**Hand-over after the visit to the bathroom retailer**

They need a free-standing 48-inch bathroom vanity for family bathrooms: a painted cabinet with six drawers, a cupboard with doors and an open towel shelf, sold complete with worktop, sit-on basin, mixer tap and pop-up drain. Their present range has no cabinet with storage for two people. They expect 2,000 a year and want it under US$350 ex works.

**Space**
- It stands against the wall in a gap 1,230 mm wide, and reaches no more than 550 mm from the wall, handles included.
- Worktop 730 to 900 mm above the floor.
- Floors are up to 10 mm out of level.
- Two people carry it: 90 kg at most, complete.

**Connections**
- Pipes leave the wall within 150 mm of the centre line, 460 to 600 mm above the floor.
- 1¼ in trap, 3/8 in compression hoses.
- Wall studs are 38 mm wide at 16 in (406 mm) centres. The installer may screw into them.

**Use**
- Worktop: 800 N, someone leaning or sitting.
- Any one drawer holds 25 kg, the others 8 kg each. Inside, each is at least 180 wide, 280 deep and 65 mm high.
- Before it is fixed, it must not tip with one drawer right out and 25 kg in it.
- Towel shelf: 15 kg with less than 2 mm of sag.
- Cupboard, before plumbing: 450 wide, 380 deep, with an opening 370 mm high.
- Doors open at least 95 degrees with the drawers shut. Nothing may slam.
- The tap can be changed without lifting the basin.

**Surroundings and look**
- Steam, splashes, and a floor that is mopped.
- Dark blue paint, framed fronts with upright plank lines, gold-coloured fittings.

## Design

**What the brief turns into**

I size for a little more than it asks: 900 N on the worktop, 320 N in one drawer with 100 N in each of the others, and 200 N on the shelf. The drawers give the hardest case, because an open one pulls the cabinet forward.

**Pipes in the middle, drawers at the sides**

1. *Two doors between two stacks of three drawers.* The pipes are central, so the basin and cupboard are too. Six drawers in one stack would share 480 mm of front: 80 each, or 77 after a 3 mm gap. With 14 taken by the bottom, at most 63 stays inside, under the 65 asked.

2. *Four legs, not sides down to the floor.* Board edges would stand in mop water. Beech legs 41 square and 797 long stand on steel glides 9 high. The shelf's top is at 163 and the cabinet starts at 326. Each glide raises its corner by up to 12 mm, and a 13 mm spanner enters the 6 mm gap above its base.

3. *Cabinet 1,200 x 470, top 1,219 x 480.* The top fits the 1,230 gap. Door knobs reach 495 from the wall.

**A top that two people can still carry**

4. *Toughened glass, 12 mm.* It weighs 17.5 kg. A 20 mm stone slab would weigh 1.219 x 0.48 x 0.02 x 2,700 = 31.6 kg and take the vanity to about 91.6 kg, over the limit.

5. *The tap stands on a ledge in the basin.* Behind a centred 405 mm basin only 37.5 mm of glass is left, too little for a tap 44 square. A 60 mm hole in the glass passes the tap's 48 mm nut and a box spanner from the cupboard, so the tap comes out with the basin in place.

**Keeping the dividers upright**

6. *A glued box.* Two 15 mm dividers carry the drawers' inner slides and the doors. They stand on a 21 x 45 bottom rail and are fixed to the floor, the back and the rear rail.

7. *The front top rail lies flat, 75 x 20.* It keeps the dividers from leaning forward. On edge it would cut the cupboard's opening from 415 to 360, under the 370 asked.

8. *The shelf lies on two long aprons, 20 x 45.* A 15 mm MDF shelf held only at its ends would sag about 8 mm under 15 kg. With 100 N on each apron: 5 x 100 x 1,118³ / (384 x 11,000 x 151,900) = 1.1 mm. The board adds about 0.2 between them.

**Drawers that open fully, and the wall**

9. *350 mm ball slides, rated 35 kg, soft-closing.* With 300 mm slides, the box's inside less the screw heads would be 278 deep, under 280.

10. *Boxes 90 high.* Between the front rails there are 415 mm. Less 2.5 clearance at each end and two pitches of 160, that leaves 90.

11. *Screws to the wall.* The free cabinet resists about 760 N x 0.2 m = 152 N m. One drawer out with 25 kg takes 245 x 0.176 = 43, and about 8 for its own weight. Three in a stack at 320 N take about 192, so the wall must hold it. The rear rail has 19 holes at 25.4 pitch. The row is 457 long, more than the studs' 406, and its pitch is less than a stud's width, so a hole always meets a stud.

**Doors beside drawer fronts**

12. *Cranked cup hinges on 9 mm raised plates, soft-closing, 105 degrees.* The drawer fronts cover 12.5 of each divider's 15 mm, so the doors close beside the dividers and not over them.

13. *Frames of beech, 45 x 17, round sunk MDF panels.* A front routed from one board would have rounded inside corners. The V grooves end at the frame, so they lead no water into the joint.

**Where the money goes**

14. *MDF for painted boards, beech where section is small or joints are loaded.* The US$350 aim speaks against plywood or solid wood for the whole carcass, which the paint would hide anyway. I order the MDF in its moisture-resistant grade.

15. *One die, for the knob.* Eight a cabinet make 16,000 a year. Glass, basin, tap and drain are bought and need no tooling of ours.

**Making**

- Legs, rails, aprons, packers: plane, crosscut, bore in a jig. One section along the grain and stock drill sizes; the front top rail also goes on the router.
- Ends, dividers, floor, shelf, back: saw, route, bore. Sheet thicknesses and rounded inside corners.
- Frames: one slot cutter makes the groove for both panel and tenons.
- Drawer boxes: 12 mm plywood walls, grooved and tongued, round a 6 mm bottom; all varnished. Tongues bottom in housings gauged from the outer faces, so the width doesn't follow the sheet's thickness.
- Knobs: die-cast zinc with draft and a cored stem, then drilled, tapped, plated and lacquered.
- Paint: carcass pieces before assembly with joints masked; fronts whole after gluing. Packers and corner blocks stay bare.
- Bought: glass, basin, tap, drain, slides, hinges, glides and inserts, bumpers, dowels, screws, washers.

**Assembly**

1. Join floor, bottom rail and dividers; add their slides, then the top rails.
2. Dowel the shelf to its long aprons.
3. Join each end panel and short apron between two legs; add blocks, glides, packers and slides.
4. Close both ends on the middle and the shelf. Glue and screw on the back.
5. Glue up and paint the fronts; build the drawers and doors.
6. Hang the doors, push in the drawers and line up the fronts.
7. Bed the glass and basin on silicone; fit tap and drain from above, their nuts from the cupboard.

**Check against the brief**

- Gap 1,230: met, 1,219. Reach 550: met, 495.
- Worktop 730 to 900: met, 818, or 830 with the glides 12 out.
- Uneven floor, 10 mm: met, 12.
- Mass 90 kg: met by estimate, about 77.5: glass 17.5, basin 7.7, slides 6.6, tap and drain 1.5, the rest woodwork and small fittings. To be weighed.
- Pipes: met; the back's cut-out is 400 wide, from 416 to 716 above the floor. Trap and hoses: met by a 31.75 mm tailpiece and 9.5 mm supply tails.
- Studs: met, but the row often reaches only one. With all six drawers out at 320 N its screws take about 300 N. To be tested.
- Worktop load: met at the glides. 800 N over one leg and a quarter of the cabinet's weight make 990 N before any contents, more than the 981 N of a glide rated 100 kg. The M8 glides are therefore rated 200 kg, 1,962 N: even with the drawers' and shelf's 80 kg all on that leg, it bears 1,775. Glass to be tested: a 200 mm strip less the 44.5 drain hole, over 349 mm, sees 900 x 349 / 4 / (155.5 x 12² / 6) = 21 MPa, and about 1.9 times that at the hole's edge, the handbook factor for bending where a hole is 3.7 times as wide as the plate is thick. That makes 40 MPa, against 75 for enamelled toughened glass. The basin covers both holes and spreads the load further.
- Drawer loads: slides met; their screws in the MDF dividers to be tested. With 320 N in all six, the dividers' front edges should sink about 0.9 mm, an estimate to be tested.
- Drawer inside: met, 216 x 328 x 76.
- Tipping: met by calculation, 51 against 152 N m.
- Shelf: met by calculation for a spread load, about 1.3 mm under 200 N; 15 kg heaped at the middle of one long edge is to be tested. An apron alone would sag 147 x 1,118³ / (48 x 11,000 x 151,900) = 2.6 mm, but the board is glued to it. Just 100 mm of the board's width, worth 27 of beech at 3,000 against 11,000 MPa, raises the 151,900 to about 412,000 and brings the sag down to 0.9.
- Cupboard: met, about 505 between the hinges, 403 deep from the bottom rail to the rear rail, 415 high at the opening.
- Doors: 105 degrees. On a single axis they pass the drawer fronts by only 0.3 mm, so the hinge's real path is to be tested. A fully open door also blocks the drawers beside it.
- No slamming: met by damped slides and hinges.
- Tap change: met, by decision 5.
- Steam and splashes: to be tested on painted samples. Look: met.
- Cost, under US$350 ex works: not shown. Quotes for the bought parts and our own making costs at 2,000 a year have to be added up.

Three points remain. The rim is 964 above the floor, high for children: the retailer must say whether it suits family bathrooms, or the legs must be shortened. The basin has no overflow, so a tap left running over a shut stopper floods the room: basin and drain must change to a pair with one, unless the retailer, still to be asked, wants it without. The tap's seal overlaps its hole by only 2.5 mm at worst, so the spigot must centre it.

Release waits for the glass's test, the other tests listed above, the costing and the retailer's answers.

design.py (build123d, millimetres) builds the pieces and their assembly, and ends with product, the parts list, where each made piece names the folder of its shop programs. Its other words: bodies: what moves as one, the first standing still; joins: how the copies of a body hold; joints: a tree, each at 0 in the pose drawn; holds_by: the pair that keeps a setting, or hand, or load; order: each copy with the way it comes from, and how far; show: about six seconds of the product at work; carries: the load of its use; yearly: how many are made in a year; spec: the ratings, loads, sizes and flows of such a product. Part 1 of 2:

FILE: design.py
"""48-inch bathroom vanity: painted cabinet, six drawers, two doors, open shelf, glass top, vessel basin and tap."""
from collections import defaultdict

from build123d import *


# Cabinet
WIDTH, DEPTH, HEIGHT = 1200, 470, 806
LEG = 41
EASE = 2  # radius on the long edges of legs and rails
BREAK = 1  # chamfer on the fronts and the shelf
PLAY = 0.2  # in routed grooves and housings
EASY = 0.5  # on each side of what drops in between sawn or solid pieces
BOARD, BACK_T = 15, 6  # MDF of the carcass and the back
APRON_H = 45
RAIL_T, TOP_RAIL_W, SILL_H = 20, 75, 45  # the top rails, and the rail behind the fronts' lower edge
BLOCK_L = 35  # corner blocks
SHELF_Z, SHELF_INSET, APRON_INSET = 163, 3, 6
PIPE_W, PIPE_H, PIPE_R = 400, 300, 20  # cut-out in the back
# It must be screwed to the wall against tipping: a row of holes for the installer's 5 mm screws meets 16-inch studs wherever it stands
ANCHORS, ANCHOR_PITCH, ANCHOR_D, ANCHOR_DROP = 19, 25.4, 5.5, 55

# Fronts
FRONT_T, DRAWER_H, GAP, FRAME = 17, 157, 3, 45
RECESS = 5
PANEL_T = 6
GROOVE, TONGUE, TENON = 8, 7.5, 7.9  # depth of the frames' groove, length of the panels' tongues and of the tenons
PLANKS, VEE = 5, 2  # planks in a panel, depth of the V between them
KNOB_D, KNOB_H, KNOB_ROUND = 28, 25, 2.5
KNOB_STEM, KNOB_NECK, KNOB_COVE, KNOB_PARTING, KNOB_DISH, KNOB_DRAFT = 12, 12.8, 2, 21.5, 1.5, 0.2
KNOB_M, KNOB_THREAD, KNOB_CORE, KNOB_BORE = 4, 18, 3.3, 20  # M4
KNOB_LEAD_D, KNOB_LEAD = 6, 5  # cast lead-in to the thread
BUMPER_D, BUMPER_H, BUMPER_INSET = 10, 3, 6
HEEL = 2  # chamfer behind a door's hinged edge

# Drawer boxes
PLY, BOTTOM_T, BOX_H, HOUSING = 12, 6, 90, 5
PLY_OVER = 0.6  # room for plywood at its thickest (EN 315)
BOX_CLEAR, BOTTOM_RISE = 2.5, 8  # the lowest box above the bottom rail, the bottom above the box's lower edge
FIX_PITCH, FIX_HOLE = 150, 8  # the screws that hold a front; their holes let it shift 2 mm each way
FIX_WASHER_D, FIX_WASHER_BORE, FIX_WASHER_T = 16, 4.3, 1.2

# Dowels and screws
PIN_D, PIN_L, PIN_IN = 6, 30, 9  # dowels of the boards, and their length in a face
DOWEL_D, DOWEL_L, DOWEL_PITCH = 8, 35, 20  # dowels of rails and aprons
SPARE = 1  # a hole is this much deeper than what goes into it
PILOT = {3.5: 2.5, 4: 2.8}
CLEAR = {3.5: 4, 4: 4.5}
HINGE_SCREW, PANEL_SCREW, PACKER_SCREW, FLOOR_SCREW = (3.5, 16), (3.5, 20), (4, 30), (4, 40)
CASE_SCREW, BOX_SCREW, FRONT_SCREW = (4, 13), (4, 10), (4, 22)  # the longest that leave 3 mm of divider, drawer side and panel
PAN_H, PAN_PITCH = 1.6, 1.8  # their low pan heads: a slide takes heads under 2 mm
DOOR_KNOB_SCREW, DRAWER_KNOB_SCREW = 30, 40
END_PINS, FLOOR_PINS = (-180, 0, 180), (-160, 0, 160)
TOP_PIN_Y, RAIL_PINS = 160, 32  # the top rails' dowels: the place of one in an end panel, the pitch of two in a divider
DIVIDER_PINS, DIVIDER_SCREWS, PACKER_SCREWS = (-64, 64), (-120, 120), (-145, 145)
SHELF_PINS, BACK_SCREWS_X, BACK_SCREWS_Z = (-480, -160, 160, 480), (-490, -120, 120, 490), (-80, 80)

# Bought units
SLIDE_L, SLIDE_T, SLIDE_STEEL, SLIDE_BALL, SLIDE_RACE = 350, 12.7, 1.2, 3.5, 7.6  # 45 mm side-mounted ball slide
SLIDE_GAP = SLIDE_T + EASY / 2  # beside a box: the middle of the 12.7 to 13.2 that a slide takes
SLIDE_H, SLIDE_MIDDLE_H, SLIDE_INNER_H = 45, 37.4, 29.8
SLIDE_CASE_HOLES, SLIDE_BOX_HOLES = (37, 165, 325), (35, 175, 315)
CUP_D, CUP_H, CUP_RIM, CUP_FLANGE, CUP_WING = 35, 11.5, 6, 1.2, 2.5  # 35 mm cup hinge with countersunk wings; its rim from the door's edge
CUP_SCREWS, CUP_SCREWS_IN, PLATE_SCREWS, PLATE_Y, HINGE_HOLE = 48, 6, 32, 39.5, 4.2
PLATE_RISE, PLATE_WING, CUP_CLEAR = 9, 4, 6.5  # raised plate; the cup's rim from the divider, as the side screw sets it
PIVOT_Y, PIVOT_X, DOOR_SWING = 8.6, CUP_CLEAR + 2.8, 105
GLIDE_H, GLIDE_D, GLIDE_BASE, GLIDE_AF = 9, 24, 2, 13  # an ordinary 13 mm spanner goes in between base and leg
GLIDE_M, GLIDE_PITCH, GLIDE_STUD = 8, 1.25, 25  # M8
INSERT_D, INSERT_L, INSERT_FLANGE_D, INSERT_FLANGE = 10.5, 15, 19, 1

# Top, basin and tap
TOP_W, TOP_D, TOP_T, TOP_CORNER = 1219, 480, 12, 3
BASIN_D, BASIN_H, BASIN_ROUND = 405, 146, 7
BASIN_WALL, BASIN_FLOOR, BASIN_FALL, BOWL_R = 8, 11, 5, 30
LEDGE_Y, LEDGE_DROP = 120, 10
DRAIN_HOLE, TAP_HOLE, TAP_FROM_WALL = 44.5, 35, 79  # 1 3/4 in and 1 3/8 in holes
SERVICE_HOLE = 60  # in the glass under the tap: passes its nut and a box spanner from the cupboard
TAP_W, TAP_H, SPOUT_T, COLLAR_D, COLLAR_H, AERATOR_D = 44, 106, 10, 35, 8, 22
LEVER_H, LEVER_T, LEVER_SLOPE = 12, 6, 12
LEVER_LIFT, LEVER_SWING = 25, 50  # of a 35 mm cartridge
SPIGOT_D, SPIGOT_L, RING_D = 34, 6, 41  # centres the tap in its hole; the flat seal round it
SPOUT_L, LEVER_L, CARTRIDGE_H, WATERWAY = 120, 90, 35, 7
SHANK_D, SHANK_L, TAIL_D, TAIL_LS = 32, 40, 9.5, (200, 250)  # M32 shank; 3/8 in tails, staggered for the hoses' compression nuts
FLANGE_D, FLANGE_T, DRAIN_D, DRAIN_L, WASTE_D, WASTE_L = 62, 2, 41.9, 60, 31.75, 200  # G1 1/4 body, 1 1/4 in tailpiece
SEAL_T, SQUEEZE, WASHER_T, STOPPER_LIFT = 2, 0.4, 1, 8

# Worked out from the sizes above
SIDES = (-1, 1)
IN_X, IN_Y = WIDTH / 2 - LEG, DEPTH / 2 - LEG  # inner faces of the legs
FRONT_W, DOOR_H = (2 * IN_X - 5 * GAP) / 4, 3 * DRAWER_H + 2 * GAP
DOOR_X, DRAWER_X = (FRONT_W + GAP) / 2, 3 * (FRONT_W + GAP) / 2
OPENING = FRONT_W - 2 * FRAME
FRONT_Y = FRONT_T - DEPTH / 2  # back of the fronts
CASE_H = DOOR_H + GAP
CASE_Z, CASE_MID = HEIGHT - CASE_H, HEIGHT - CASE_H / 2
CASE_FRONT, CASE_BACK = FRONT_Y + BUMPER_H, DEPTH / 2 - BACK_T
ROWS = [CASE_Z + DRAWER_H / 2 + row * (DRAWER_H + GAP) for row in range(3)]  # knobs, slides and hinges
HINGE_RISE = DRAWER_H + GAP  # hinges and door knobs from the middle of a door
DIVIDER_X = GAP / 2 + FRONT_W + CUP_CLEAR - CUP_RIM  # its inner face
END_X = IN_X + RAIL_T  # inner face of an end panel
FLAT_Y, FLAT_Z = CASE_FRONT + TOP_RAIL_W / 2, HEIGHT - RAIL_T / 2  # the front top rail lies flat
REAR_Y, REAR_Z = CASE_BACK - RAIL_T / 2, HEIGHT - TOP_RAIL_W / 2  # the rear one stands on edge
SILL_T = -IN_Y - CASE_FRONT  # the bottom rail is flush with the legs behind
SILL_Y, SILL_Z = CASE_FRONT + SILL_T / 2, CASE_Z + SILL_H / 2
APRON_X, APRON_Y = WIDTH / 2 - APRON_INSET - RAIL_T / 2, DEPTH / 2 - APRON_INSET - RAIL_T / 2
APRON_Z = SHELF_Z - BOARD - APRON_H / 2
BOX_L, BOX_W = SLIDE_L + 2 * BUMPER_H, IN_X - DIVIDER_X - BOARD - 2 * SLIDE_GAP
BOX_X = IN_X - SLIDE_GAP - BOX_W / 2
BOX_LIFT = SILL_H + BOX_CLEAR + BOX_H / 2 - DRAWER_H / 2  # middle of a box above its slides
BOX_IN_W, BOX_IN_L = BOX_W - 2 * PLY, BOX_L - 2 * PLY
SHOULDER_X = BOX_IN_W / 2 - PLY_OVER
BOTTOM_GROOVE = BOTTOM_T + EASY
BOTTOM_Y = BOTTOM_RISE + BOTTOM_GROOVE / 2 - BOX_H / 2  # middle of that groove
GROOVE_Z = FRONT_T - RECESS - PANEL_T / 2
CUP_Y = CUP_RIM + CUP_D / 2 - FRAME / 2  # from the middle of the stile
BACK_SCREWS = [(x, z) for x in BACK_SCREWS_X for z in (CASE_Z + BOARD / 2, REAR_Z)]
BACK_SCREWS += [(s * (DIVIDER_X + BOARD / 2), CASE_MID + z) for s in SIDES for z in BACK_SCREWS_Z]
ANCHOR_X, ANCHOR_Z = [(k - (ANCHORS - 1) / 2) * ANCHOR_PITCH for k in range(ANCHORS)], HEIGHT - ANCHOR_DROP
TOP_Y, TOP_Z = (DEPTH - TOP_D) / 2, HEIGHT + TOP_T
TAP_Y, TAP_Z = DEPTH / 2 - TAP_FROM_WALL, TOP_Z + BASIN_H - LEDGE_DROP
DRAIN_Z = TOP_Z + BASIN_FLOOR
X, Y, Z = Vector(1, 0, 0), Vector(0, 1, 0), Vector(0, 0, 1)
UP, DOWN = (Align.CENTER, Align.CENTER, Align.MIN), (Align.CENTER, Align.CENTER, Align.MAX)


def on(normal, points):
    """Places on a face that looks along normal."""
    return [Plane(point, z_dir=normal).location for point in points]


def pair(middle, pitch):
    return middle - pitch / 2, middle + pitch / 2


def dowel_row(middle, height):
    """The heights of the dowels in the end of a rail."""
    count = height // DOWEL_PITCH
    return [middle + (k - (count - 1) / 2) * DOWEL_PITCH for k in range(count)]


def pilot(screw, grip):
    """Radius and depth of the pilot hole for a screw whose head stands grip over the wood."""
    return PILOT[screw[0]] / 2, round(screw[1] - grip + SPARE)


def sunk(screw):
    """A countersunk clearance hole."""
    return dict(radius=CLEAR[screw[0]] / 2, counter_sink_radius=screw[0], counter_sink_angle=90)


# The dividers stand on the bottom rail and are screwed to the back; the flat top rail and the floor keep them from tilting forward, so the glass carries none of it
LEG_RAILS = {-1: [(-APRON_Y, APRON_Z, APRON_H), (SILL_Y, FLAT_Z, RAIL_T), (SILL_Y, SILL_Z, SILL_H)],  # apron, top and bottom rail: y of the dowels, z, height
             1: [(APRON_Y, APRON_Z, APRON_H), (REAR_Y, REAR_Z, TOP_RAIL_W)]}


def make_leg(sx, sy):
    """The leg at the corner sx, sy."""
    x0, y0 = sx * (IN_X + LEG / 2), sy * (IN_Y + LEG / 2)
    with BuildPart() as leg:
        with BuildSketch():
            RectangleRounded(LEG, LEG, EASE)
        extrude(amount=HEIGHT - GLIDE_H)
        with Locations(on(-sx * X, [(-sx * LEG / 2, y - y0, z - GLIDE_H) for y, *rail in LEG_RAILS[sy] for z in dowel_row(*rail)])):
            Hole(DOWEL_D / 2, DOWEL_L / 2 + SPARE)
        with Locations(on(-sy * Y, [(sx * APRON_X - x0, -sy * LEG / 2, z - GLIDE_H) for z in dowel_row(APRON_Z, APRON_H)])):
            Hole(DOWEL_D / 2, DOWEL_L / 2 + SPARE)
        with Locations(on(-sy * Y, [(sx * (END_X + BOARD / 2) - x0, -sy * LEG / 2, CASE_MID + z - GLIDE_H) for z in END_PINS])):
            Hole(PIN_D / 2, PIN_L / 2 + SPARE)
        Hole(INSERT_D / 2, GLIDE_STUD + 2 * SPARE)
    return leg.part


def make_rail(length, height, thickness=RAIL_T):
    """A rail on edge along x, with dowel holes in each end."""
    with BuildPart() as rail:
        with BuildSketch(Plane.YZ):
            RectangleRounded(thickness, height, EASE)
        extrude(amount=length / 2, both=True)
        for s in SIDES:
            with Locations(on(s * X, [(s * length / 2, 0, z) for z in dowel_row(0, height)])):
                Hole(DOWEL_D / 2, DOWEL_L / 2 + SPARE)
    return rail.part


def make_side_apron():
    return make_rail(2 * IN_Y, APRON_H)


def make_long_apron():
    with BuildPart() as apron:
        add(make_rail(2 * IN_X, APRON_H))
        with Locations([(x, 0, APRON_H / 2) for x in SHELF_PINS]):
            Hole(PIN_D / 2, PIN_L - PIN_IN + SPARE)
    return apron.part


def make_front_top_rail():
    """Lies flat under the glass and bears on the back of the front legs."""
    with BuildPart() as rail:
        with BuildSketch(Plane.YZ):
            RectangleRounded(TOP_RAIL_W, RAIL_T, EASE)
        extrude(amount=END_X, both=True)
        with BuildSketch():
            with Locations([(s * WIDTH / 2, -DEPTH / 2 - FLAT_Y) for s in SIDES]):
                RectangleRounded(2 * LEG, 2 * LEG, EASE)
        extrude(amount=RAIL_T, both=True, mode=Mode.SUBTRACT)
        for s in SIDES:
            with Locations(on(s * X, [(s * IN_X, SILL_Y - FLAT_Y, 0)])):
                Hole(DOWEL_D / 2, DOWEL_L / 2 + SPARE)
            with Locations(on(s * X, [(s * END_X, -TOP_PIN_Y - FLAT_Y, 0)])):
                Hole(PIN_D / 2, PIN_L - PIN_IN + SPARE)
            with Locations(on(-Z, [(s * (DIVIDER_X + BOARD / 2), y, -RAIL_T / 2) for y in pair(0, RAIL_PINS)])):
                Hole(PIN_D / 2, PIN_IN + SPARE)
    return rail.part


def make_rear_top_rail():
    """Takes the screws into the wall."""
    with BuildPart() as rail:
        add(make_rail(2 * IN_X, TOP_RAIL_W))
        with Locations(on(-Y, [(s * (DIVIDER_X + BOARD / 2), -RAIL_T / 2, z) for s in SIDES for z in pair(0, RAIL_PINS)])):
            Hole(PIN_D / 2, PIN_IN + SPARE)
        with Locations(on(Y, [(x, RAIL_T / 2, 0) for x in BACK_SCREWS_X])):
            Hole(*pilot(PANEL_SCREW, BACK_T))
        with Locations(on(Y, [(x, RAIL_T / 2, ANCHOR_Z - REAR_Z) for x in ANCHOR_X])):
            Hole(ANCHOR_D / 2)
    return rail.part


def make_bottom_rail():
    """Carries the dividers and the floor's front edge."""
    with BuildPart() as rail:
        add(make_rail(2 * IN_X, SILL_H, SILL_T))
        with Locations(on(Y, [(x, SILL_T / 2, (BOARD - SILL_H) / 2) for x in SHELF_PINS])):
            Hole(PIN_D / 2, PIN_IN + SPARE)
    return rail.part


def make_end_panel():
    """Its inner face lies on x = 0 and looks along +x; it is bored alike front and rear, to serve either end."""
    with BuildPart() as end:
        Box(BOARD, 2 * IN_Y, CASE_H, align=(Align.MAX, Align.CENTER, Align.CENTER))
        for s in SIDES:
            with Locations(on(s * Y, [(-BOARD / 2, s * IN_Y, z) for z in END_PINS])):
                Hole(PIN_D / 2, PIN_L / 2 + SPARE)
        with Locations(on(X, [(0, y, (BOARD - CASE_H) / 2) for y in FLOOR_PINS] + [(0, s * TOP_PIN_Y, FLAT_Z - CASE_MID) for s in SIDES])):
            Hole(PIN_D / 2, PIN_IN + SPARE)
        with Locations(on(X, [(0, y, z - CASE_MID) for y in PACKER_SCREWS for z in ROWS])):
            Hole(*pilot(PACKER_SCREW, RAIL_T))
    return end.part


def make_packer():
    """Brings a slide flush with the legs; its face lies on z = 0."""
    with BuildPart() as packer:
        with BuildSketch(Plane.YZ):
            RectangleRounded(APRON_H, RAIL_T, EASE, align=(Align.CENTER, Align.MAX))
        extrude(amount=IN_Y - EASY, both=True)
        with Locations([(x, 0) for x in PACKER_SCREWS]):
            CounterSinkHole(**sunk(PACKER_SCREW))
        with Locations([(-CASE_FRONT - x, 0) for x in SLIDE_CASE_HOLES]):
            Hole(*pilot(CASE_SCREW, SLIDE_STEEL))
    return packer.part


BLOCK_SECTION = [(0, 0), (RAIL_T, 0), (RAIL_T, RAIL_T / 4), (RAIL_T / 4, RAIL_T), (0, RAIL_T)]


def make_corner_block():
    with BuildPart() as block:
        with BuildSketch():
            Polygon(*BLOCK_SECTION, align=None)
        extrude(amount=BLOCK_L / 2, both=True)
    return block.part


def make_divider(sx):
    """Hinge plates go on its inner face, slides on its outer; it stands on z = 0."""
    z0, height = CASE_Z + BOARD, CASE_H - BOARD
    with BuildPart() as divider:
        with BuildSketch(Plane.YZ):
            with Locations((CASE_FRONT, 0)):
                Rectangle(CASE_BACK - CASE_FRONT, height, align=Align.MIN)
            with Locations((CASE_FRONT, height)):
                RectangleRounded(2 * TOP_RAIL_W, 2 * RAIL_T, EASE, mode=Mode.SUBTRACT)
            with Locations((CASE_BACK, height)):
                RectangleRounded(2 * RAIL_T, 2 * TOP_RAIL_W, EASE, mode=Mode.SUBTRACT)
            with Locations((CASE_FRONT, 0)):
                RectangleRounded(2 * SILL_T, 2 * (SILL_H - BOARD), EASE, mode=Mode.SUBTRACT)
        extrude(amount=BOARD / 2, both=True)
        with Locations([(0, y, height - RAIL_T) for y in pair(FLAT_Y, RAIL_PINS)]):
            Hole(PIN_D / 2, PIN_L - PIN_IN + SPARE)
        with Locations(on(Y, [(0, CASE_BACK - RAIL_T, z - z0) for z in pair(REAR_Z, RAIL_PINS)])):
            Hole(PIN_D / 2, PIN_L - PIN_IN + SPARE)
        with Locations([(0, y) for y in DIVIDER_PINS]):
            Hole(PIN_D / 2, PIN_L - PIN_IN + SPARE)
        with Locations([(0, y) for y in DIVIDER_SCREWS]):
            Hole(*pilot(FLOOR_SCREW, BOARD))
        with Locations(on(Y, [(0, CASE_BACK, CASE_MID + z - z0) for z in BACK_SCREWS_Z])):
            Hole(*pilot(PANEL_SCREW, BACK_T))
        with Locations(on(sx * X, [(sx * BOARD / 2, CASE_FRONT + y, z - z0) for y in SLIDE_CASE_HOLES for z in ROWS])):
            Hole(*pilot(CASE_SCREW, SLIDE_STEEL))
        with Locations(on(-sx * X, [(-sx * BOARD / 2, FRONT_Y + PLATE_Y, z - z0) for row in ROWS[::2] for z in pair(row, PLATE_SCREWS)])):
            Hole(*pilot(HINGE_SCREW, PLATE_WING))
    return divider.part


def notched_board(half_width, front, back, legs):
    """A level board on z = 0 whose corners clear the front (-1) or rear (1) legs."""
    with BuildPart() as board:
        with BuildSketch():
            with Locations((-half_width, front)):
                Rectangle(2 * half_width, back - front, align=Align.MIN)
            with Locations([(sx * WIDTH / 2, sy * DEPTH / 2) for sx in SIDES for sy in legs]):
                RectangleRounded(2 * (LEG + EASY), 2 * (LEG + EASY), EASE, mode=Mode.SUBTRACT)
        extrude(amount=BOARD)
    return board.part


def make_floor():
    with BuildPart() as floor:
        add(notched_board(END_X, -IN_Y, CASE_BACK, [1]))
        with Locations(on(-Y, [(x, -IN_Y, BOARD / 2) for x in SHELF_PINS])):
            Hole(PIN_D / 2, PIN_L - PIN_IN + SPARE)
        for s in SIDES:
            x = s * (DIVIDER_X + BOARD / 2)
            with Locations(on(s * X, [(s * END_X, y, BOARD / 2) for y in FLOOR_PINS])):
                Hole(PIN_D / 2, PIN_L - PIN_IN + SPARE)
            with Locations([(x, y, BOARD) for y in DIVIDER_PINS]):
                Hole(PIN_D / 2, PIN_IN + SPARE)
            with Locations(on(-Z, [(x, y, 0) for y in DIVIDER_SCREWS])):
                CounterSinkHole(**sunk(FLOOR_SCREW))
        with Locations(on(Y, [(x, CASE_BACK, BOARD / 2) for x in BACK_SCREWS_X])):
            Hole(*pilot(PANEL_SCREW, BACK_T))
    return floor.part


def make_shelf():
    with BuildPart() as shelf:
        add(notched_board(WIDTH / 2 - SHELF_INSET, SHELF_INSET - DEPTH / 2, DEPTH / 2 - SHELF_INSET, SIDES))
        chamfer(shelf.edges().group_by(Axis.Z)[-1].filter_by(lambda edge: edge.length > 2 * LEG), BREAK)
        with Locations([(x, s * APRON_Y) for x in SHELF_PINS for s in SIDES]):
            Hole(PIN_D / 2, PIN_IN + SPARE)
    return shelf.part


def make_back():
    """Its outer face lies on z = 0."""
    with BuildPart() as back:
        with BuildSketch():
            Rectangle(2 * (IN_X - EASY), CASE_H)
            RectangleRounded(PIPE_W, PIPE_H, PIPE_R, mode=Mode.SUBTRACT)
        extrude(amount=-BACK_T)
        with Locations([(x, z - CASE_MID) for x, z in BACK_SCREWS]):
            CounterSinkHole(**sunk(PANEL_SCREW))
        with Locations([(x, ANCHOR_Z - CASE_MID) for x in ANCHOR_X]):
            Hole(ANCHOR_D / 2)
    return back.part


# Fronts, which are glued up, sanded and then painted whole: each piece lies on its back, face up
def make_stile(length):
    """A frame member along x, with the panel's groove in its +y edge."""
    with BuildPart() as stile:
        Box(length, FRAME, FRONT_T, align=UP)
        chamfer(stile.edges().group_by(Axis.Z)[-1], BREAK)
        with Locations((0, FRAME / 2, GROOVE_Z)):
            Box(length, 2 * GROOVE, PANEL_T + PLAY, mode=Mode.SUBTRACT)
    return stile.part


def make_front_rail():
    with BuildPart() as rail:
        add(make_stile(OPENING))
        with Locations((0, -GROOVE / 2, GROOVE_Z)):
            Box(OPENING + 2 * TENON, FRAME - GROOVE, PANEL_T)
    return rail.part

def make_hinge_stile():
    with BuildPart() as stile:
        add(make_stile(DOOR_H))
        chamfer(stile.edges().group_by(Axis.Z)[0].sort_by(Axis.Y)[0], HEEL)
        with Locations([(s * HINGE_RISE, CUP_Y) for s in SIDES]):
            Hole(CUP_D / 2, CUP_H + SPARE)
            with Locations([(x, CUP_SCREWS_IN) for x in pair(0, CUP_SCREWS)]):
                Hole(*pilot(HINGE_SCREW, CUP_WING))
    return stile.part


def make_knob_stile(sx):
    with BuildPart() as stile:
        add(make_stile(DOOR_H))
        with Locations((-sx * HINGE_RISE, 0)):
            Hole(CLEAR[KNOB_M] / 2)
    return stile.part

VEES = [(plank / PLANKS - 0.5) * OPENING for plank in range(1, PLANKS)]


def vee_end(front_height):
    """The V grooves run out at the frame, so that they lead no water into it."""
    return front_height / 2 - FRAME - VEE


def planked_panel(front_height):
    with BuildPart() as panel:
        with Locations((0, 0, GROOVE_Z)):
            Box(OPENING + 2 * TONGUE, front_height - 2 * FRAME + 2 * TONGUE, PANEL_T)
        with BuildSketch(Plane.XZ):
            with Locations([(x, FRONT_T - RECESS) for x in VEES]):
                RegularPolygon(VEE, 4)
        extrude(amount=vee_end(front_height), both=True, mode=Mode.SUBTRACT)
        with Locations([(x, s * vee_end(front_height), FRONT_T - RECESS) for x in VEES for s in SIDES]):
            Cone(0, VEE, VEE, align=DOWN, mode=Mode.SUBTRACT)
    return panel.part


CUP_X, CUP_RELIEF = CUP_RIM + CUP_D / 2 - FRONT_W / 2, CUP_D / 2 + SPARE


def make_door_panel():
    with BuildPart() as panel:
        add(planked_panel(DOOR_H))
        with Locations([(CUP_X, s * HINGE_RISE) for s in SIDES]):
            Hole(CUP_RELIEF, FRONT_T)  # clears the hinge cups
    return panel.part


def make_drawer_panel():
    with BuildPart() as panel:
        add(planked_panel(DRAWER_H))
        Box(OPENING - 2 * EASY, DRAWER_H - 2 * FRAME - 2 * EASY, GROOVE_Z, align=UP)  # flush behind, to bear on the box
        Hole(CLEAR[KNOB_M] / 2)
        with Locations([(x, 0) for x in pair(0, FIX_PITCH)]):
            Hole(*pilot(FRONT_SCREW, PLY + FIX_WASHER_T))
    return panel.part


def knob_body():
    """The knob on its foot, with the lead-in but without the threaded hole."""
    with BuildPart() as body:
        with BuildSketch(Plane.XZ):
            with BuildLine():
                stem = FilletPolyline((KNOB_STEM / 2, 0), (KNOB_NECK / 2, KNOB_PARTING - KNOB_DISH), (KNOB_D / 2, KNOB_PARTING), radius=KNOB_COVE)
                head = FilletPolyline(stem @ 1, (KNOB_D / 2 - KNOB_DRAFT, KNOB_H), (0, KNOB_H), radius=KNOB_ROUND)
                Polyline(head @ 1, (0, KNOB_LEAD), (KNOB_LEAD_D / 2 - KNOB_DRAFT, KNOB_LEAD), (KNOB_LEAD_D / 2, 0), stem @ 0)
            make_face()
        revolve(axis=Axis.Z)
    return body.part


def make_knob():
    with BuildPart() as knob:
        add(knob_body())
        Hole(KNOB_CORE / 2, KNOB_BORE)
        Hole(KNOB_M / 2, KNOB_THREAD)
    return knob.part


# Drawer boxes: each wall lies on its outer face
def box_wall(length):
    with BuildPart() as wall:
        Box(length, BOX_H, PLY, align=UP)
        with Locations((0, BOTTOM_Y, PLY)):
            Box(length, BOTTOM_GROOVE, 2 * HOUSING, mode=Mode.SUBTRACT)
    return wall.part


HOUSING_X = BOX_IN_L / 2 + PLY / 4


def make_drawer_side():
    with BuildPart() as side:
        add(box_wall(BOX_L))
        with Locations([(s * HOUSING_X, 0, PLY) for s in SIDES]):
            Box(PLY / 2 + PLAY, BOX_H, 2 * HOUSING, mode=Mode.SUBTRACT)
        with Locations([(SLIDE_L / 2 - x, -BOX_LIFT) for x in SLIDE_BOX_HOLES]):
            Hole(*pilot(BOX_SCREW, SLIDE_STEEL))
    return side.part


def make_drawer_back():
    """Its tongues bottom in the housings, which are gauged from the sides' outer faces: the box's width doesn't follow the plywood's thickness."""
    with BuildPart() as back:
        add(box_wall(BOX_IN_W + 2 * HOUSING))
        with GridLocations(2 * SHOULDER_X + PLY, 0, 2, 1):
            Box(PLY, BOX_H, PLY, mode=Mode.SUBTRACT)  # leaves the tongues
    return back.part


def make_drawer_head(sx):
    with BuildPart() as head:
        add(make_drawer_back())
        with Locations((sx * (BOX_X - DRAWER_X), -BOX_LIFT, PLY)):
            with GridLocations(FIX_PITCH / 2, 0, 3, 1):
                Hole(FIX_HOLE / 2)
    return head.part


def make_drawer_bottom():
    with BuildPart() as bottom:
        Box(BOX_IN_W + 2 * (HOUSING - EASY), BOX_IN_L + 2 * (HOUSING - EASY), BOTTOM_T)
    return bottom.part


# Bought: top, basin, tap and drain
def make_glass():
    with BuildPart() as glass:
        Box(TOP_W, TOP_D, TOP_T, align=UP)
        fillet(glass.edges().filter_by(Axis.Z), TOP_CORNER)
        chamfer(glass.edges().filter_by(Plane.XY), BREAK)
        Hole(DRAIN_HOLE / 2)
        with Locations((0, TAP_Y - TOP_Y)):
            Hole(SERVICE_HOLE / 2)
    return glass.part


def make_basin():
    outside, inside, ledge = BASIN_D / 2, BASIN_D / 2 - BASIN_WALL, BASIN_H - LEDGE_DROP
    with BuildPart() as basin:
        with BuildSketch(Plane.YZ) as step:  # the tap's ledge
            Polygon((0, 1), (outside, 1), (outside, ledge), (LEDGE_Y, ledge), (LEDGE_Y, BASIN_FLOOR - 1), (0, BASIN_FLOOR - 1), align=None)
            foot, top = step.vertices().group_by(Axis.X)[1].sort_by(Axis.Y)
            fillet(foot, BOWL_R)
            fillet(top, BASIN_ROUND)
        extrude(amount=outside, both=True)
        Cylinder(outside - BASIN_WALL / 2, BASIN_H, align=UP, mode=Mode.INTERSECT)
        with BuildSketch(Plane.XZ) as wall:  # the bowl falls to the drain
            Polygon((0, 0), (outside, 0), (outside, BASIN_H), (inside, BASIN_H), (inside, BASIN_FLOOR + BASIN_FALL), (FLANGE_D / 2, BASIN_FLOOR), (0, BASIN_FLOOR), align=None)
            levels = wall.vertices().group_by(Axis.Y)
            fillet(levels[0].sort_by(Axis.X)[-1], BASIN_ROUND)
            fillet(levels[2], BOWL_R)
            fillet(levels[3], BASIN_WALL / 3)
        revolve(axis=Axis.Z)
        with BuildSketch():  # hollow under the ledge
            Circle(inside - 1)
            split(bisect_by=Plane.XZ.offset(-LEDGE_Y - BASIN_WALL), keep=Keep.BOTTOM)
        extrude(amount=ledge - BASIN_WALL, mode=Mode.SUBTRACT)
        with Locations((0, 0, BASIN_FLOOR)):
            CounterBoreHole(DRAIN_HOLE / 2, FLANGE_D / 2 + SPARE, FLANGE_T + SEAL_T)
        with Locations((0, TAP_Y - TOP_Y, ledge)):
            Hole(TAP_HOLE / 2)
    return basin.part


def make_tap_body():
    """Stands on z = 0. Hot and cold rise to the cartridge, which lets water into the spout."""
    with BuildPart() as tap:
        Box(TAP_W, TAP_W, TAP_H, align=UP)
        with Locations((0, 0, TAP_H)):
            Box(TAP_W, SPOUT_L, SPOUT_T, align=(Align.CENTER, Align.MAX, Align.MAX))
        fillet(tap.edges().filter_by(Axis.Z), EASE)
        with Locations((0, AERATOR_D - SPOUT_L, TAP_H - SPOUT_T)):
            Cylinder(AERATOR_D / 2, SPOUT_T / 2, align=DOWN)
            Hole(AERATOR_D / 2 - EASE, (SPOUT_T + WATERWAY) / 2)
        with BuildSketch():  # the seal's recess
            Circle(RING_D / 2 + EASY)
            Circle(SPIGOT_D / 2, mode=Mode.SUBTRACT)
        extrude(amount=SEAL_T, mode=Mode.SUBTRACT)
        Cylinder(SPIGOT_D / 2, SPIGOT_L, align=DOWN)
        Cylinder(SHANK_D / 2, SHANK_L, align=DOWN)
        for x, length in zip(pair(0, SHANK_D / 2), TAIL_LS):
            with Locations((x, 0, -SHANK_L)):
                Cylinder(TAIL_D / 2, length, align=DOWN)
        with Locations((0, 0, TAP_H)):
            Hole(COLLAR_D / 2 + PLAY / 4, CARTRIDGE_H)
            with GridLocations(SHANK_D / 2, 0, 2, 1):
                Hole(WATERWAY / 2)
        with Locations(on(-Y, [(0, 0, TAP_H - SPOUT_T / 2)])):
            Cylinder(WATERWAY / 2, SPOUT_L - AERATOR_D, align=UP, mode=Mode.SUBTRACT)
    return tap.part


def make_tap_collar():
    """The cartridge with its cap and post; its ceramic discs are not drawn."""
    with BuildPart() as collar:
        with Locations((0, 0, -CARTRIDGE_H)):
            Cylinder(COLLAR_D / 2, CARTRIDGE_H + COLLAR_H / 2, align=UP)
        fillet(collar.edges().sort_by(Axis.Z)[-1], EASE)
        Box(COLLAR_H, COLLAR_H, COLLAR_H, align=UP)
        with Locations(on(X, [(0, 0, COLLAR_H)])):
            Cylinder(COLLAR_H / 2, COLLAR_H)
    return collar.part


def make_tap_lever():
    """Its pivot is the x axis."""
    with BuildPart() as lever:
        with BuildSketch(Plane.YZ):  # its tail is bevelled to clear the cap when lifted
            Polygon((-TAP_W / 2, 0), (0, 0), (TAP_W / 2, LEVER_H / 2), (TAP_W / 2, LEVER_H), (-TAP_W / 2, LEVER_H), align=None)
        extrude(amount=TAP_W / 2, both=True)
        with Locations(Location((0, EASE - TAP_W / 2, LEVER_H), (-LEVER_SLOPE, 0, 0))):
            Box(TAP_W, LEVER_L - TAP_W / 2, LEVER_T, align=(Align.CENTER, Align.MAX, Align.MAX))
        with Locations(on(X, [(0, 0, 0)])):
            Cylinder(COLLAR_H / 2 + PLAY / 4, COLLAR_H + PLAY / 2, mode=Mode.SUBTRACT)
    return lever.part


def make_flange_nut(d):
    """Bears on z = 0."""
    with BuildPart() as nut:
        Cylinder(d / 2 + 8, FLANGE_T, align=DOWN)
        with BuildSketch():
            RegularPolygon(d / 2 + 3, 6, major_radius=False)
        extrude(amount=-10)
        Hole(d / 2)
    return nut.part


def make_seal(bore, d):
    """A flat rubber ring under z = 0, as thick as before it is squeezed."""
    with BuildPart() as seal:
        with Locations((0, 0, -SEAL_T / 2)):
            Cylinder(d / 2, SEAL_T + SQUEEZE)
        Hole(bore / 2)
    return seal.part


def make_drain_washer():
    """Keeps the nut from twisting the gasket."""
    with BuildPart() as washer:
        Cylinder(DRAIN_D / 2 + 8, WASHER_T, align=DOWN)
        Hole(DRAIN_D / 2 + EASY / 2)
    return washer.part


STEM_D, STEM_L = 8, 40  # the stopper's push latch


def make_drain_body():
    with BuildPart() as drain:
        Cylinder(FLANGE_D / 2, FLANGE_T, align=DOWN)
        Cylinder(DRAIN_D / 2, DRAIN_L, align=DOWN)
        Cylinder(WASTE_D / 2, WASTE_L, align=DOWN)
        CounterBoreHole(WASTE_D / 2 - 1, DRAIN_D / 2 - 3, DRAIN_L - 5)
        with Locations((0, 0, -STEM_L / 2)):
            Box(DRAIN_D - 4, 3, STEM_L / 2, align=DOWN)
            Cylinder(STEM_D / 2 + 2, STEM_L / 2, align=DOWN)
            Hole(STEM_D / 2 + PLAY / 4, STEM_L / 2 - 2)
    return drain.part


def make_stopper():
    with BuildPart() as stopper:
        Cylinder(FLANGE_D / 2, 2 * FLANGE_T, align=UP)
        fillet(stopper.edges().sort_by(Axis.Z)[-1], 1.5 * FLANGE_T)
        Cylinder(STEM_D / 2, STEM_L, align=DOWN)
    return stopper.part


# Bought: slides, drawn shut; they open along +x and the cabinet's wall is z = 0
def slide_channel(height, web, lip, turned, back, front):
    low, steel = min(web, lip), SLIDE_STEEL
    with BuildPart() as rail:
        with BuildSketch(Plane.YZ.offset(back)):
            with Locations((0, low)):
                Rectangle(height, abs(lip - web), align=(Align.CENTER, Align.MIN))
            with Locations((0, low + (steel if web < lip else -steel))):
                Rectangle(height - 2 * steel - 2 * turned, abs(lip - web), align=(Align.CENTER, Align.MIN), mode=Mode.SUBTRACT)
            with Locations((0, (web + lip) / 2)):
                Rectangle(height - 2 * steel, abs(lip - web) - 2 * steel, mode=Mode.SUBTRACT)
        extrude(amount=front - back)
        fillet(rail.edges().filter_by(Axis.X).group_by(Axis.Z)[0 if web < lip else -1], steel)
    return rail.part


def races(x, outer, inner):
    """The two rows of balls between rails of these heights."""
    return on(X, [(x, s * (outer + inner - 2 * SLIDE_STEEL) / 4, SLIDE_RACE) for s in SIDES])


def make_slide_outer():
    with BuildPart() as rail:
        add(slide_channel(SLIDE_H, 0, SLIDE_T - 1.8, 1.5, -SLIDE_L, 0))
        with Locations(races(-SLIDE_L / 2, SLIDE_H, SLIDE_MIDDLE_H)):
            Hole(SLIDE_BALL / 2 + 0.05)
        with Locations((SLIDE_STEEL / 2 - SLIDE_L, 0)):
            Box(SLIDE_STEEL, SLIDE_H / 3, SLIDE_T - 3, align=UP)  # the stop
        with Locations([(-x, 0) for x in SLIDE_CASE_HOLES]):
            Hole(CLEAR[4] / 2)
    return rail.part


def make_slide_middle():
    with BuildPart() as rail:
        add(slide_channel(SLIDE_MIDDLE_H, 3.4, SLIDE_T - 1.4, 1.5, 3 - SLIDE_L, -1))
        with Locations([(-x, 0) for x in SLIDE_CASE_HOLES]):
            Hole(5)  # lets the cabinet's screws through
        with Locations(races(-0.74 * SLIDE_L, SLIDE_H, SLIDE_MIDDLE_H) + races(-0.26 * SLIDE_L, SLIDE_MIDDLE_H, SLIDE_INNER_H)):
            Cylinder(SLIDE_BALL / 2, 0.44 * SLIDE_L)
    return rail.part


def make_slide_inner():
    with BuildPart() as rail:
        add(slide_channel(SLIDE_INNER_H, SLIDE_GAP, 5.2, 0, 3 - SLIDE_L, 0))
        with Locations(races(-SLIDE_L / 2, SLIDE_MIDDLE_H, SLIDE_INNER_H)):
            Hole(SLIDE_BALL / 2 + 0.05)
        with Locations([(-x, 0) for x in SLIDE_BOX_HOLES]):
            Hole(CLEAR[4] / 2)
    return rail.part


def make_hinge_arm():
    neck, nose = PIVOT_X + 11, -PIVOT_Y - 2.1
    with BuildPart() as arm:
        with BuildSketch():
            with Locations((PLATE_Y, 0)):
                SlotOverall(PLATE_SCREWS + 14, 14, rotation=90)
        extrude(amount=PLATE_WING)
        with Locations([(PLATE_Y, y, PLATE_WING) for y in pair(0, PLATE_SCREWS)]):
            CounterSinkHole(HINGE_HOLE / 2, HINGE_SCREW[0], counter_sink_angle=90)
        with Locations((PLATE_Y, 0)):
            Box(38, 16, PLATE_RISE + 2, align=UP)
        with Locations((PLATE_Y - 3, 0, PLATE_RISE + 2)):
            Box(46, 13, 10, align=UP)
        with Locations([(PLATE_Y + x, 0, PLATE_RISE + 12) for x in (-17, 8)]):
            Cylinder(3.2, 1.6)  # screws for side and depth
        with BuildSketch(Plane.XZ):
            Polygon((nose, neck), (3, neck), (PLATE_Y - 25, PLATE_RISE + 5), (PLATE_Y - 25, PLATE_RISE + 12), (5, neck + 5), (nose, neck + 5), align=None)
            with Locations((nose, PIVOT_X)):
                Rectangle(1.5, 12, align=Align.MIN)
            with Locations((-PIVOT_Y, PIVOT_X)):
                Circle(1.5)
                Circle(1.03, mode=Mode.SUBTRACT)
        extrude(amount=3.8, both=True)
    return arm.part


CUP_SEATS = on(X, [(CUP_WING, y, CUP_CLEAR + CUP_D / 2 + CUP_SCREWS_IN) for y in pair(0, CUP_SCREWS)])


def make_hinge_cup():
    middle = CUP_CLEAR + CUP_D / 2
    with BuildPart() as cup:
        with BuildSketch(Plane.YZ):
            with Locations((0, middle)):
                Circle(CUP_D / 2 + CUP_FLANGE)
        extrude(amount=CUP_FLANGE)
        with BuildSketch(Plane.YZ):
            with Locations((0, middle + CUP_SCREWS_IN)):
                SlotOverall(CUP_SCREWS + 14, 13)
        extrude(amount=CUP_WING)
        with Locations(CUP_SEATS):
            CounterSinkHole(HINGE_HOLE / 2, HINGE_SCREW[0], counter_sink_angle=90)
        with Locations(on(X, [(0, 0, middle)])):
            Cylinder(CUP_D / 2 - PLAY / 2, CUP_H, align=DOWN)
            Hole(CUP_D / 2 - 0.6, CUP_H - 0.5)
        with Locations(on(Y, [(-PIVOT_Y, 0, PIVOT_X)])):
            Cylinder(1, 14.8)
    return cup.part


# Bought: small parts
def make_glide():
    with BuildPart() as glide:
        with Locations((0, 0, INSERT_FLANGE - GLIDE_H)):
            Cylinder(GLIDE_D / 2, GLIDE_BASE, align=UP)
        chamfer(glide.edges().group_by(Axis.Z)[0], BREAK)
        with BuildSketch():
            RegularPolygon(GLIDE_AF / 2, 6, major_radius=False)
        extrude(amount=INSERT_FLANGE - GLIDE_H)
        Cylinder(GLIDE_M / 2, GLIDE_STUD, align=UP)
    return glide.part


def make_insert():
    """Knocked into the leg up to its flange; its barbs are not drawn."""
    with BuildPart() as insert:
        Cylinder(INSERT_D / 2 + 0.04, INSERT_L, align=UP)
        Cylinder(INSERT_FLANGE_D / 2, INSERT_FLANGE, align=DOWN)
        Hole(GLIDE_M / 2)
    return insert.part


def make_bumper():
    with BuildPart() as bumper:
        Cone(0.42 * BUMPER_D, BUMPER_D / 2, BUMPER_H, align=DOWN)
    return bumper.part


def make_dowel(d, length):
    with BuildPart() as dowel:
        Cylinder((d - 0.1) / 2, length)
        chamfer(dowel.edges().filter_by(GeomType.CIRCLE), BREAK)
    return dowel.part


def make_wood_screw(d, length):
    with BuildPart() as screw:
        with BuildSketch(Plane.XZ):
            Polygon((0, 0), (0, -length), (0.15, -length), (d / 2, 1.2 * d - length), (d / 2, -d / 2), (d, 0), align=None)
        revolve(axis=Axis.Z)
    return screw.part


def make_pan_screw(d, length):
    """Its head bears on z = 0."""
    with BuildPart() as screw:
        with BuildSketch(Plane.XZ):
            Polygon((0, PAN_H), (0, -length), (0.15, -length), (d / 2, 0.8 * d - length), (d / 2, 0), (d, 0), (d, PAN_H / 2), (d / 2, PAN_H), align=None)
        revolve(axis=Axis.Z)
    return screw.part


def make_front_washer():
    with BuildPart() as washer:
        Cylinder(FIX_WASHER_D / 2, FIX_WASHER_T, align=UP)
        Hole(FIX_WASHER_BORE / 2)
    return washer.part


def make_knob_screw(length):
    with BuildPart() as screw:
        Cylinder(KNOB_M, 3.1, align=UP)
        fillet(screw.edges().sort_by(Axis.Z)[-1], 1.6)
        Cylinder(KNOB_M / 2, length, align=DOWN)
    return screw.part


# Assembly, step by step
PLACES, JOINS, ORDER, BODIES = defaultdict(list), [], [], {"cabinet": []}
HAND = {-1: "Left", 1: "Right"}


def copies(piece, places):
    """Adds copies of a piece at these places, and gives their names."""
    first = len(PLACES[piece]) + 1
    PLACES[piece] += places
    return [f"{piece}-{first + k}" for k in range(len(places))]


def put(names, way=Z, travel=50):
    """A step of the group being built: the copies come from that way."""
    ORDER[-1]["steps"].append({"put": names, "from": tuple(way), "travel": travel})
    return names


def fit(piece, places, way=Z, travel=50):
    return put(copies(piece, places), way, travel)


def glue(names, *others):
    JOINS.extend([name, other, "glue"] for name in names for other in others)
    return names


def group(name):
    ORDER.append({"group": name, "steps": []})
    return "@" + name


def members():
    return [name for step in ORDER[-1]["steps"] for name in step["put"] if not name.startswith("@")]


def fit_front(at, height, panel, panel_turn, stiles):
    """Glues up a frame round its panel; gives the stile on each side."""
    sheet = fit(panel, [at * Rot(Z=panel_turn)])
    rails = [fit("Front rail", [at * Rot(Z=90 + 90 * s) * Pos(0, (FRAME - height) / 2)], s * Z)[0] for s in SIDES]
    sides = [fit(stile, [at * Rot(Z=90 * s) * Pos(0, (FRAME - FRONT_W) / 2)], s * X)[0] for s, stile in zip(SIDES, stiles)]
    glue(sheet, *rails, *sides)
    glue(rails, *sides)
    return dict(zip(SIDES, sides))


def front_place(x, z):
    return Plane((x, FRONT_Y, z), X, -Y).location


def slide_place(s, k, z):
    """The slide on side k of the drawer at height z in stack s."""
    return Plane((s * BOX_X + k * (BOX_W / 2 + SLIDE_GAP), CASE_FRONT, z), -Y, -k * X).location


def fit_slides(s, k):
    """The three slides on side k of stack s, without their inner rails; gives the middle rails."""
    slides = [slide_place(s, k, z) for z in ROWS]
    middles = copies("Slide middle rail", slides)
    put(copies("Slide outer rail", slides) + middles, -k * X)
    fit("Slide screw", [slide * Pos(-x, 0, SLIDE_STEEL) for slide in slides for x in SLIDE_CASE_HOLES], -k * X)
    return middles


# The middle of the carcass: floor, bottom rail, dividers and top rails
middle = group("middle")
floor = fit("Floor", [Pos(0, 0, CASE_Z)])
pins = glue(fit("Board dowel", on(Y, [(x, PIN_L / 2 - PIN_IN - IN_Y, CASE_Z + BOARD / 2) for x in SHELF_PINS]), -Y), *floor)
sill = glue(fit("Front bottom rail", [Pos(0, SILL_Y, SILL_Z)], -Y), *floor, *pins)

dividers, middles = [], {}
for s in SIDES:
    x, z = s * (DIVIDER_X + BOARD / 2), CASE_Z + BOARD
    pins = fit("Board dowel", [Pos(x, y, z + PIN_L / 2 - PIN_IN) for y in DIVIDER_PINS])
    dividers += glue(fit(f"{HAND[s]} divider", [Pos(x, 0, z)]), *floor, *sill, *pins)
    glue(pins, *floor)
    fit("Floor screw", on(-Z, [(x, y, CASE_Z) for y in DIVIDER_SCREWS]), -Z)
    middles[s, -s] = fit_slides(s, -s)
top_rails = {}

for sy, name, at, way in (-1, "Front top rail", Vector(0, FLAT_Y, FLAT_Z), Z), (1, "Rear top rail", Vector(0, REAR_Y, REAR_Z), Y):
    pins, middle_of_pins = [], at - way * (RAIL_T / 2 + PIN_L / 2 - PIN_IN)
    for x, divider in zip(pair(0, 2 * DIVIDER_X + BOARD), dividers):
        pins += glue(fit("Board dowel", on(way, [middle_of_pins + X * x + way.cross(X) * across for across in pair(0, RAIL_PINS)]), way), divider)
    top_rails[sy], = glue(fit(name, [Pos(at)], way), *dividers, *pins)

# The shelf on its long aprons
rack = group("shelf")
shelf = fit("Shelf", [Pos(0, 0, SHELF_Z - BOARD)])
aprons = {}
for s in SIDES:
    pins = glue(fit("Board dowel", [Pos(x, s * APRON_Y, SHELF_Z - BOARD + PIN_IN - PIN_L / 2) for x in SHELF_PINS], -Z), *shelf)
    aprons[s], = glue(fit("Long apron", [Pos(0, s * APRON_Y, APRON_Z)], -Z), *shelf, *pins)

# The ends: panel and short apron between two legs
ends, bearers = {}, [*top_rails.values(), *dividers]
for s in SIDES:
    ends[s], inward = group(f"{HAND[s]} end"), -s * X
    end = fit("End panel", [Pos(s * END_X, 0, CASE_MID) * Rot(Z=90 + 90 * s)])
    apron = copies("Side apron", [Pos(s * APRON_X, 0, APRON_Z) * Rot(Z=90)])
    glue(apron, *shelf)
    for sy, name in zip(SIDES, ("front", "rear")):
        foot = Pos(s * (IN_X + LEG / 2), sy * (IN_Y + LEG / 2), GLIDE_H)
        leg = copies(f"{HAND[s]} {name} leg", [foot])
        pins = fit("Board dowel", on(Y, [(s * (END_X + BOARD / 2), sy * IN_Y, CASE_MID + z) for z in END_PINS]), sy * Y)
        dowels = copies("Rail dowel", on(Y, [(s * APRON_X, sy * IN_Y, z) for z in dowel_row(APRON_Z, APRON_H)]))
        for step, way in [(leg, -Y), (dowels, Y), (apron, Y)] if sy < 0 else [(dowels, Y), (leg, Y)]:
            put(step, way)
        glue(pins, *end, *leg)
        glue(dowels, *apron, *leg)
        glue(leg, *end, *apron)
        for rail, (y, z, height) in zip([aprons[sy], top_rails[sy], *sill], LEG_RAILS[sy]):
            glue(leg, rail)
            glue(fit("Rail dowel", on(X, [(s * IN_X, y, h) for h in dowel_row(z, height)]), inward), *leg, rail)
        glue(fit("Corner block", [Plane((s * END_X, sy * IN_Y, HEIGHT - RAIL_T - BLOCK_L / 2), inward, s * sy * Z).location], inward), *end, *leg)
        JOINS.append([*fit("Glide insert", [foot], -Z), *leg, "press"])
        BODIES[f"glide {len(PLACES['Glide insert'])}"] = fit("Glide", [foot * Pos(0, 0, -INSERT_FLANGE)], -Z)
        bearers += leg
    glue(fit("Board dowel", on(X, [(s * (END_X + PIN_IN - PIN_L / 2), y, CASE_Z + BOARD / 2) for y in FLOOR_PINS]), inward), *end, *floor)
    glue(fit("Board dowel", on(X, [(s * (END_X + PIN_IN - PIN_L / 2), -TOP_PIN_Y, FLAT_Z)]), inward), *end, top_rails[-1])
    glue(end, *floor, top_rails[-1])
    glue(fit("Slide packer", [Plane((s * IN_X, 0, z), -Y, inward).location for z in ROWS], inward), *end)
    fit("Packer screw", on(inward, [(s * IN_X, y, z) for y in PACKER_SCREWS for z in ROWS]), inward)
    middles[s, s] = fit_slides(s, s)
    bearers += end

# The drawers: a finished front is screwed to its box, and is lined up by slackening the three screws
drawers, bottoms = [], []
for s in SIDES:
    for row, z in enumerate(ROWS):
        name, at, box = f"drawer {len(drawers) + 1}", front_place(s * DRAWER_X, z), Pos(s * BOX_X, FRONT_Y + BOX_L / 2, z + BOX_LIFT)
        front = group(f"{name} front")
        stile = fit_front(at, DRAWER_H, "Drawer panel", 0, ["Drawer stile"] * 2)[-s]
        glue(fit("Bumper", [at * Pos(s * (BUMPER_INSET - FRONT_W / 2), y) for y in pair(0, DRAWER_H - FRAME)], Y), stile)
        framed = members()
        drawers.append(group(name))
        head = fit(f"{HAND[s]} drawer head", [box * Plane((0, -BOX_L / 2, 0), -X, Y).location], Y)
        bottom = fit("Drawer bottom", [box * Pos(0, 0, BOTTOM_Y - EASY / 2)], Y)
        back = fit("Drawer back", [box * Plane((0, BOX_L / 2, 0), X, -Y).location], Y)
        glue(bottom, *head, *back)
        for k in SIDES:
            glue(fit("Drawer side", [box * Plane((k * BOX_W / 2, 0, 0), -k * Y, -k * X).location], k * X), *head, *back, *bottom)
            slide = slide_place(s, k, z)
            fit("Slide inner rail", [slide], k * X)
            fit("Drawer screw", [slide * Pos(-x, 0, SLIDE_GAP - SLIDE_STEEL) * Rot(X=180) for x in SLIDE_BOX_HOLES], k * X)
        put([front], -Y)
        washers = on(Y, [(s * DRAWER_X + k * FIX_PITCH / 2, FRONT_Y + PLY, z) for k in (0, *SIDES)])
        fit("Front washer", washers, Y)
        fit("Front screw", [washer * Pos(0, 0, FIX_WASHER_T) for washer in washers[1:]], Y)
        fit("Knob", [at * Pos(0, 0, FRONT_T - RECESS)], -Y)
        fit("Drawer knob screw", [washers[0] * Pos(0, 0, FIX_WASHER_T)], Y)
        bottoms += bottom
        BODIES |= {f"{name} runners": [middles[s, k][row] for k in SIDES], name: framed + members()}

# The doors, with their hinges
doors = []
for s in SIDES:
    name, at = f"{HAND[s].lower()} door", front_place(s * DOOR_X, CASE_Z + DOOR_H / 2)
    doors.append(group(name))
    stile = fit_front(at, DOOR_H, "Door panel", 90 + 90 * s, ["Hinge stile", f"{HAND[s]} knob stile"][::-s])[-s]
    knob = at * Pos(s * (FRAME - FRONT_W) / 2, HINGE_RISE)
    fit("Knob", [knob * Pos(0, 0, FRONT_T)], -Y)
    fit("Door knob screw", [knob * Rot(X=180)], Y)
    glue(fit("Bumper", [at * Pos(s * (FRAME - FRONT_W) / 2, y) for y in pair(0, DOOR_H - BOARD)], Y), stile)
    hinges = [Plane((s * DIVIDER_X, FRONT_Y, z), Y, -s * X).location for z in ROWS[::2]]
    arms = copies("Hinge arm", hinges)
    for cup, arm in zip(copies("Hinge cup", hinges), arms):
        put([cup, arm], Y)
    fit("Hinge screw", [hinge * seat for hinge in hinges for seat in CUP_SEATS], Y)
    BODIES[name] = [copy for copy in members() if copy not in arms]

# The ends close on the middle and the shelf; then back, fronts, top, basin, tap and drain
group("vanity")
put([middle])
put([ends[-1]], -X)
put([rack], X)
put([ends[1]], X)
glue(fit("Back", [Plane((0, DEPTH / 2, CASE_MID), -X, Y).location], Y), top_rails[1], *dividers, *floor)
fit("Panel screw", on(Y, [(x, DEPTH / 2, z) for x, z in BACK_SCREWS]), Y)
for s, door in zip(SIDES, doors):
    put([door], -Y, 100)
    screws = copies("Hinge screw", on(-s * X, [(s * (DIVIDER_X - PLATE_WING), FRONT_Y + PLATE_Y, z) for row in ROWS[::2] for z in pair(row, PLATE_SCREWS)]))
    ORDER[-1]["steps"].append({"put": screws, "path": [[-s * 50, 0, 0], [0, TOP_RAIL_W, 0], [0, 0, CASE_H]]})
for drawer in drawers:
    put([drawer], -Y, BOX_L + FRONT_T)
glass = glue(fit("Glass top", [Pos(0, TOP_Y, HEIGHT)]), *bearers)
glue(fit("Basin", [Pos(0, TOP_Y, TOP_Z)]), *glass)
tap, drain = Pos(0, TAP_Y, TAP_Z), Pos(0, TOP_Y, DRAIN_Z)
fit("Tap ring", [tap * Pos(0, 0, SEAL_T)])
put(copies("Tap body", [tap]) + copies("Tap collar", [tap * Pos(0, 0, TAP_H)]) + copies("Tap lever", [tap * Pos(0, 0, TAP_H + COLLAR_H)]), Z, 350)
fit("Tap washer", [tap * Pos(0, 0, -BASIN_WALL)], -Z, 350)  # from the cupboard, through the glass
fit("Tap nut", [tap * Pos(0, 0, -BASIN_WALL - SEAL_T)], -Z, 350)
fit("Drain seal", [drain * Pos(0, 0, -FLANGE_T)], Z)
stopper = drain * Pos(0, 0, STOPPER_LIFT + SEAL_T)
put(copies("Drain body", [drain]) + copies("Stopper", [stopper]) + copies("Stopper seal", [stopper]), Z, 210)
fit("Drain seal", [Pos(0, TOP_Y, HEIGHT)], -Z, 190)
fit("Drain washer", [Pos(0, TOP_Y, HEIGHT - SEAL_T)], -Z, 190)
fit("Drain nut", [Pos(0, TOP_Y, HEIGHT - SEAL_T - WASHER_T)], -Z, 190)
ORDER += ORDER.pop()["steps"]  # the last group is the product itself
BODIES |= {"tap collar": ["Tap collar-1"], "tap lever": ["Tap lever-1"], "stopper": ["Stopper-1", "Stopper seal-1"]}


def placed(piece, shape):
    return [place * shape for place in PLACES[piece]]


if __name__ == "__main__":
    assembly = Compound(children=[
        *placed("Left front leg", make_leg(-1, -1)),  # Left front leg
        *placed("Right front leg", make_leg(1, -1)),  # Right front leg
        *placed("Left rear leg", make_leg(-1, 1)),  # Left rear leg
        *placed("Right rear leg", make_leg(1, 1)),  # Right rear leg
        *placed("End panel", make_end_panel()),  # End panel
        *placed("Front top rail", make_front_top_rail()),  # Front top rail
        *placed("Rear top rail", make_rear_top_rail()),  # Rear top rail
        *placed("Front bottom rail", make_bottom_rail()),  # Front bottom rail
        *placed("Left divider", make_divider(-1)),  # Left divider
        *placed("Right divider", make_divider(1)),  # Right divider
        *placed("Floor", make_floor()),  # Floor
        *placed("Back", make_back()),  # Back
        *placed("Corner block", make_corner_block()),  # Corner block
        *placed("Slide packer", make_packer()),  # Slide packer
        *placed("Shelf", make_shelf()),  # Shelf
        *placed("Long apron", make_long_apron()),  # Long apron
        *placed("Side apron", make_side_apron()),  # Side apron
        *placed("Front rail", make_front_rail()),  # Front rail
        *placed("Hinge stile", make_hinge_stile()),  # Hinge stile
        *placed("Left knob stile", make_knob_stile(-1)),  # Left knob stile
        *placed("Right knob stile", make_knob_stile(1)),  # Right knob stile
        *placed("Door panel", make_door_panel()),  # Door panel
        *placed("Drawer stile", make_stile(DRAWER_H)),  # Drawer stile
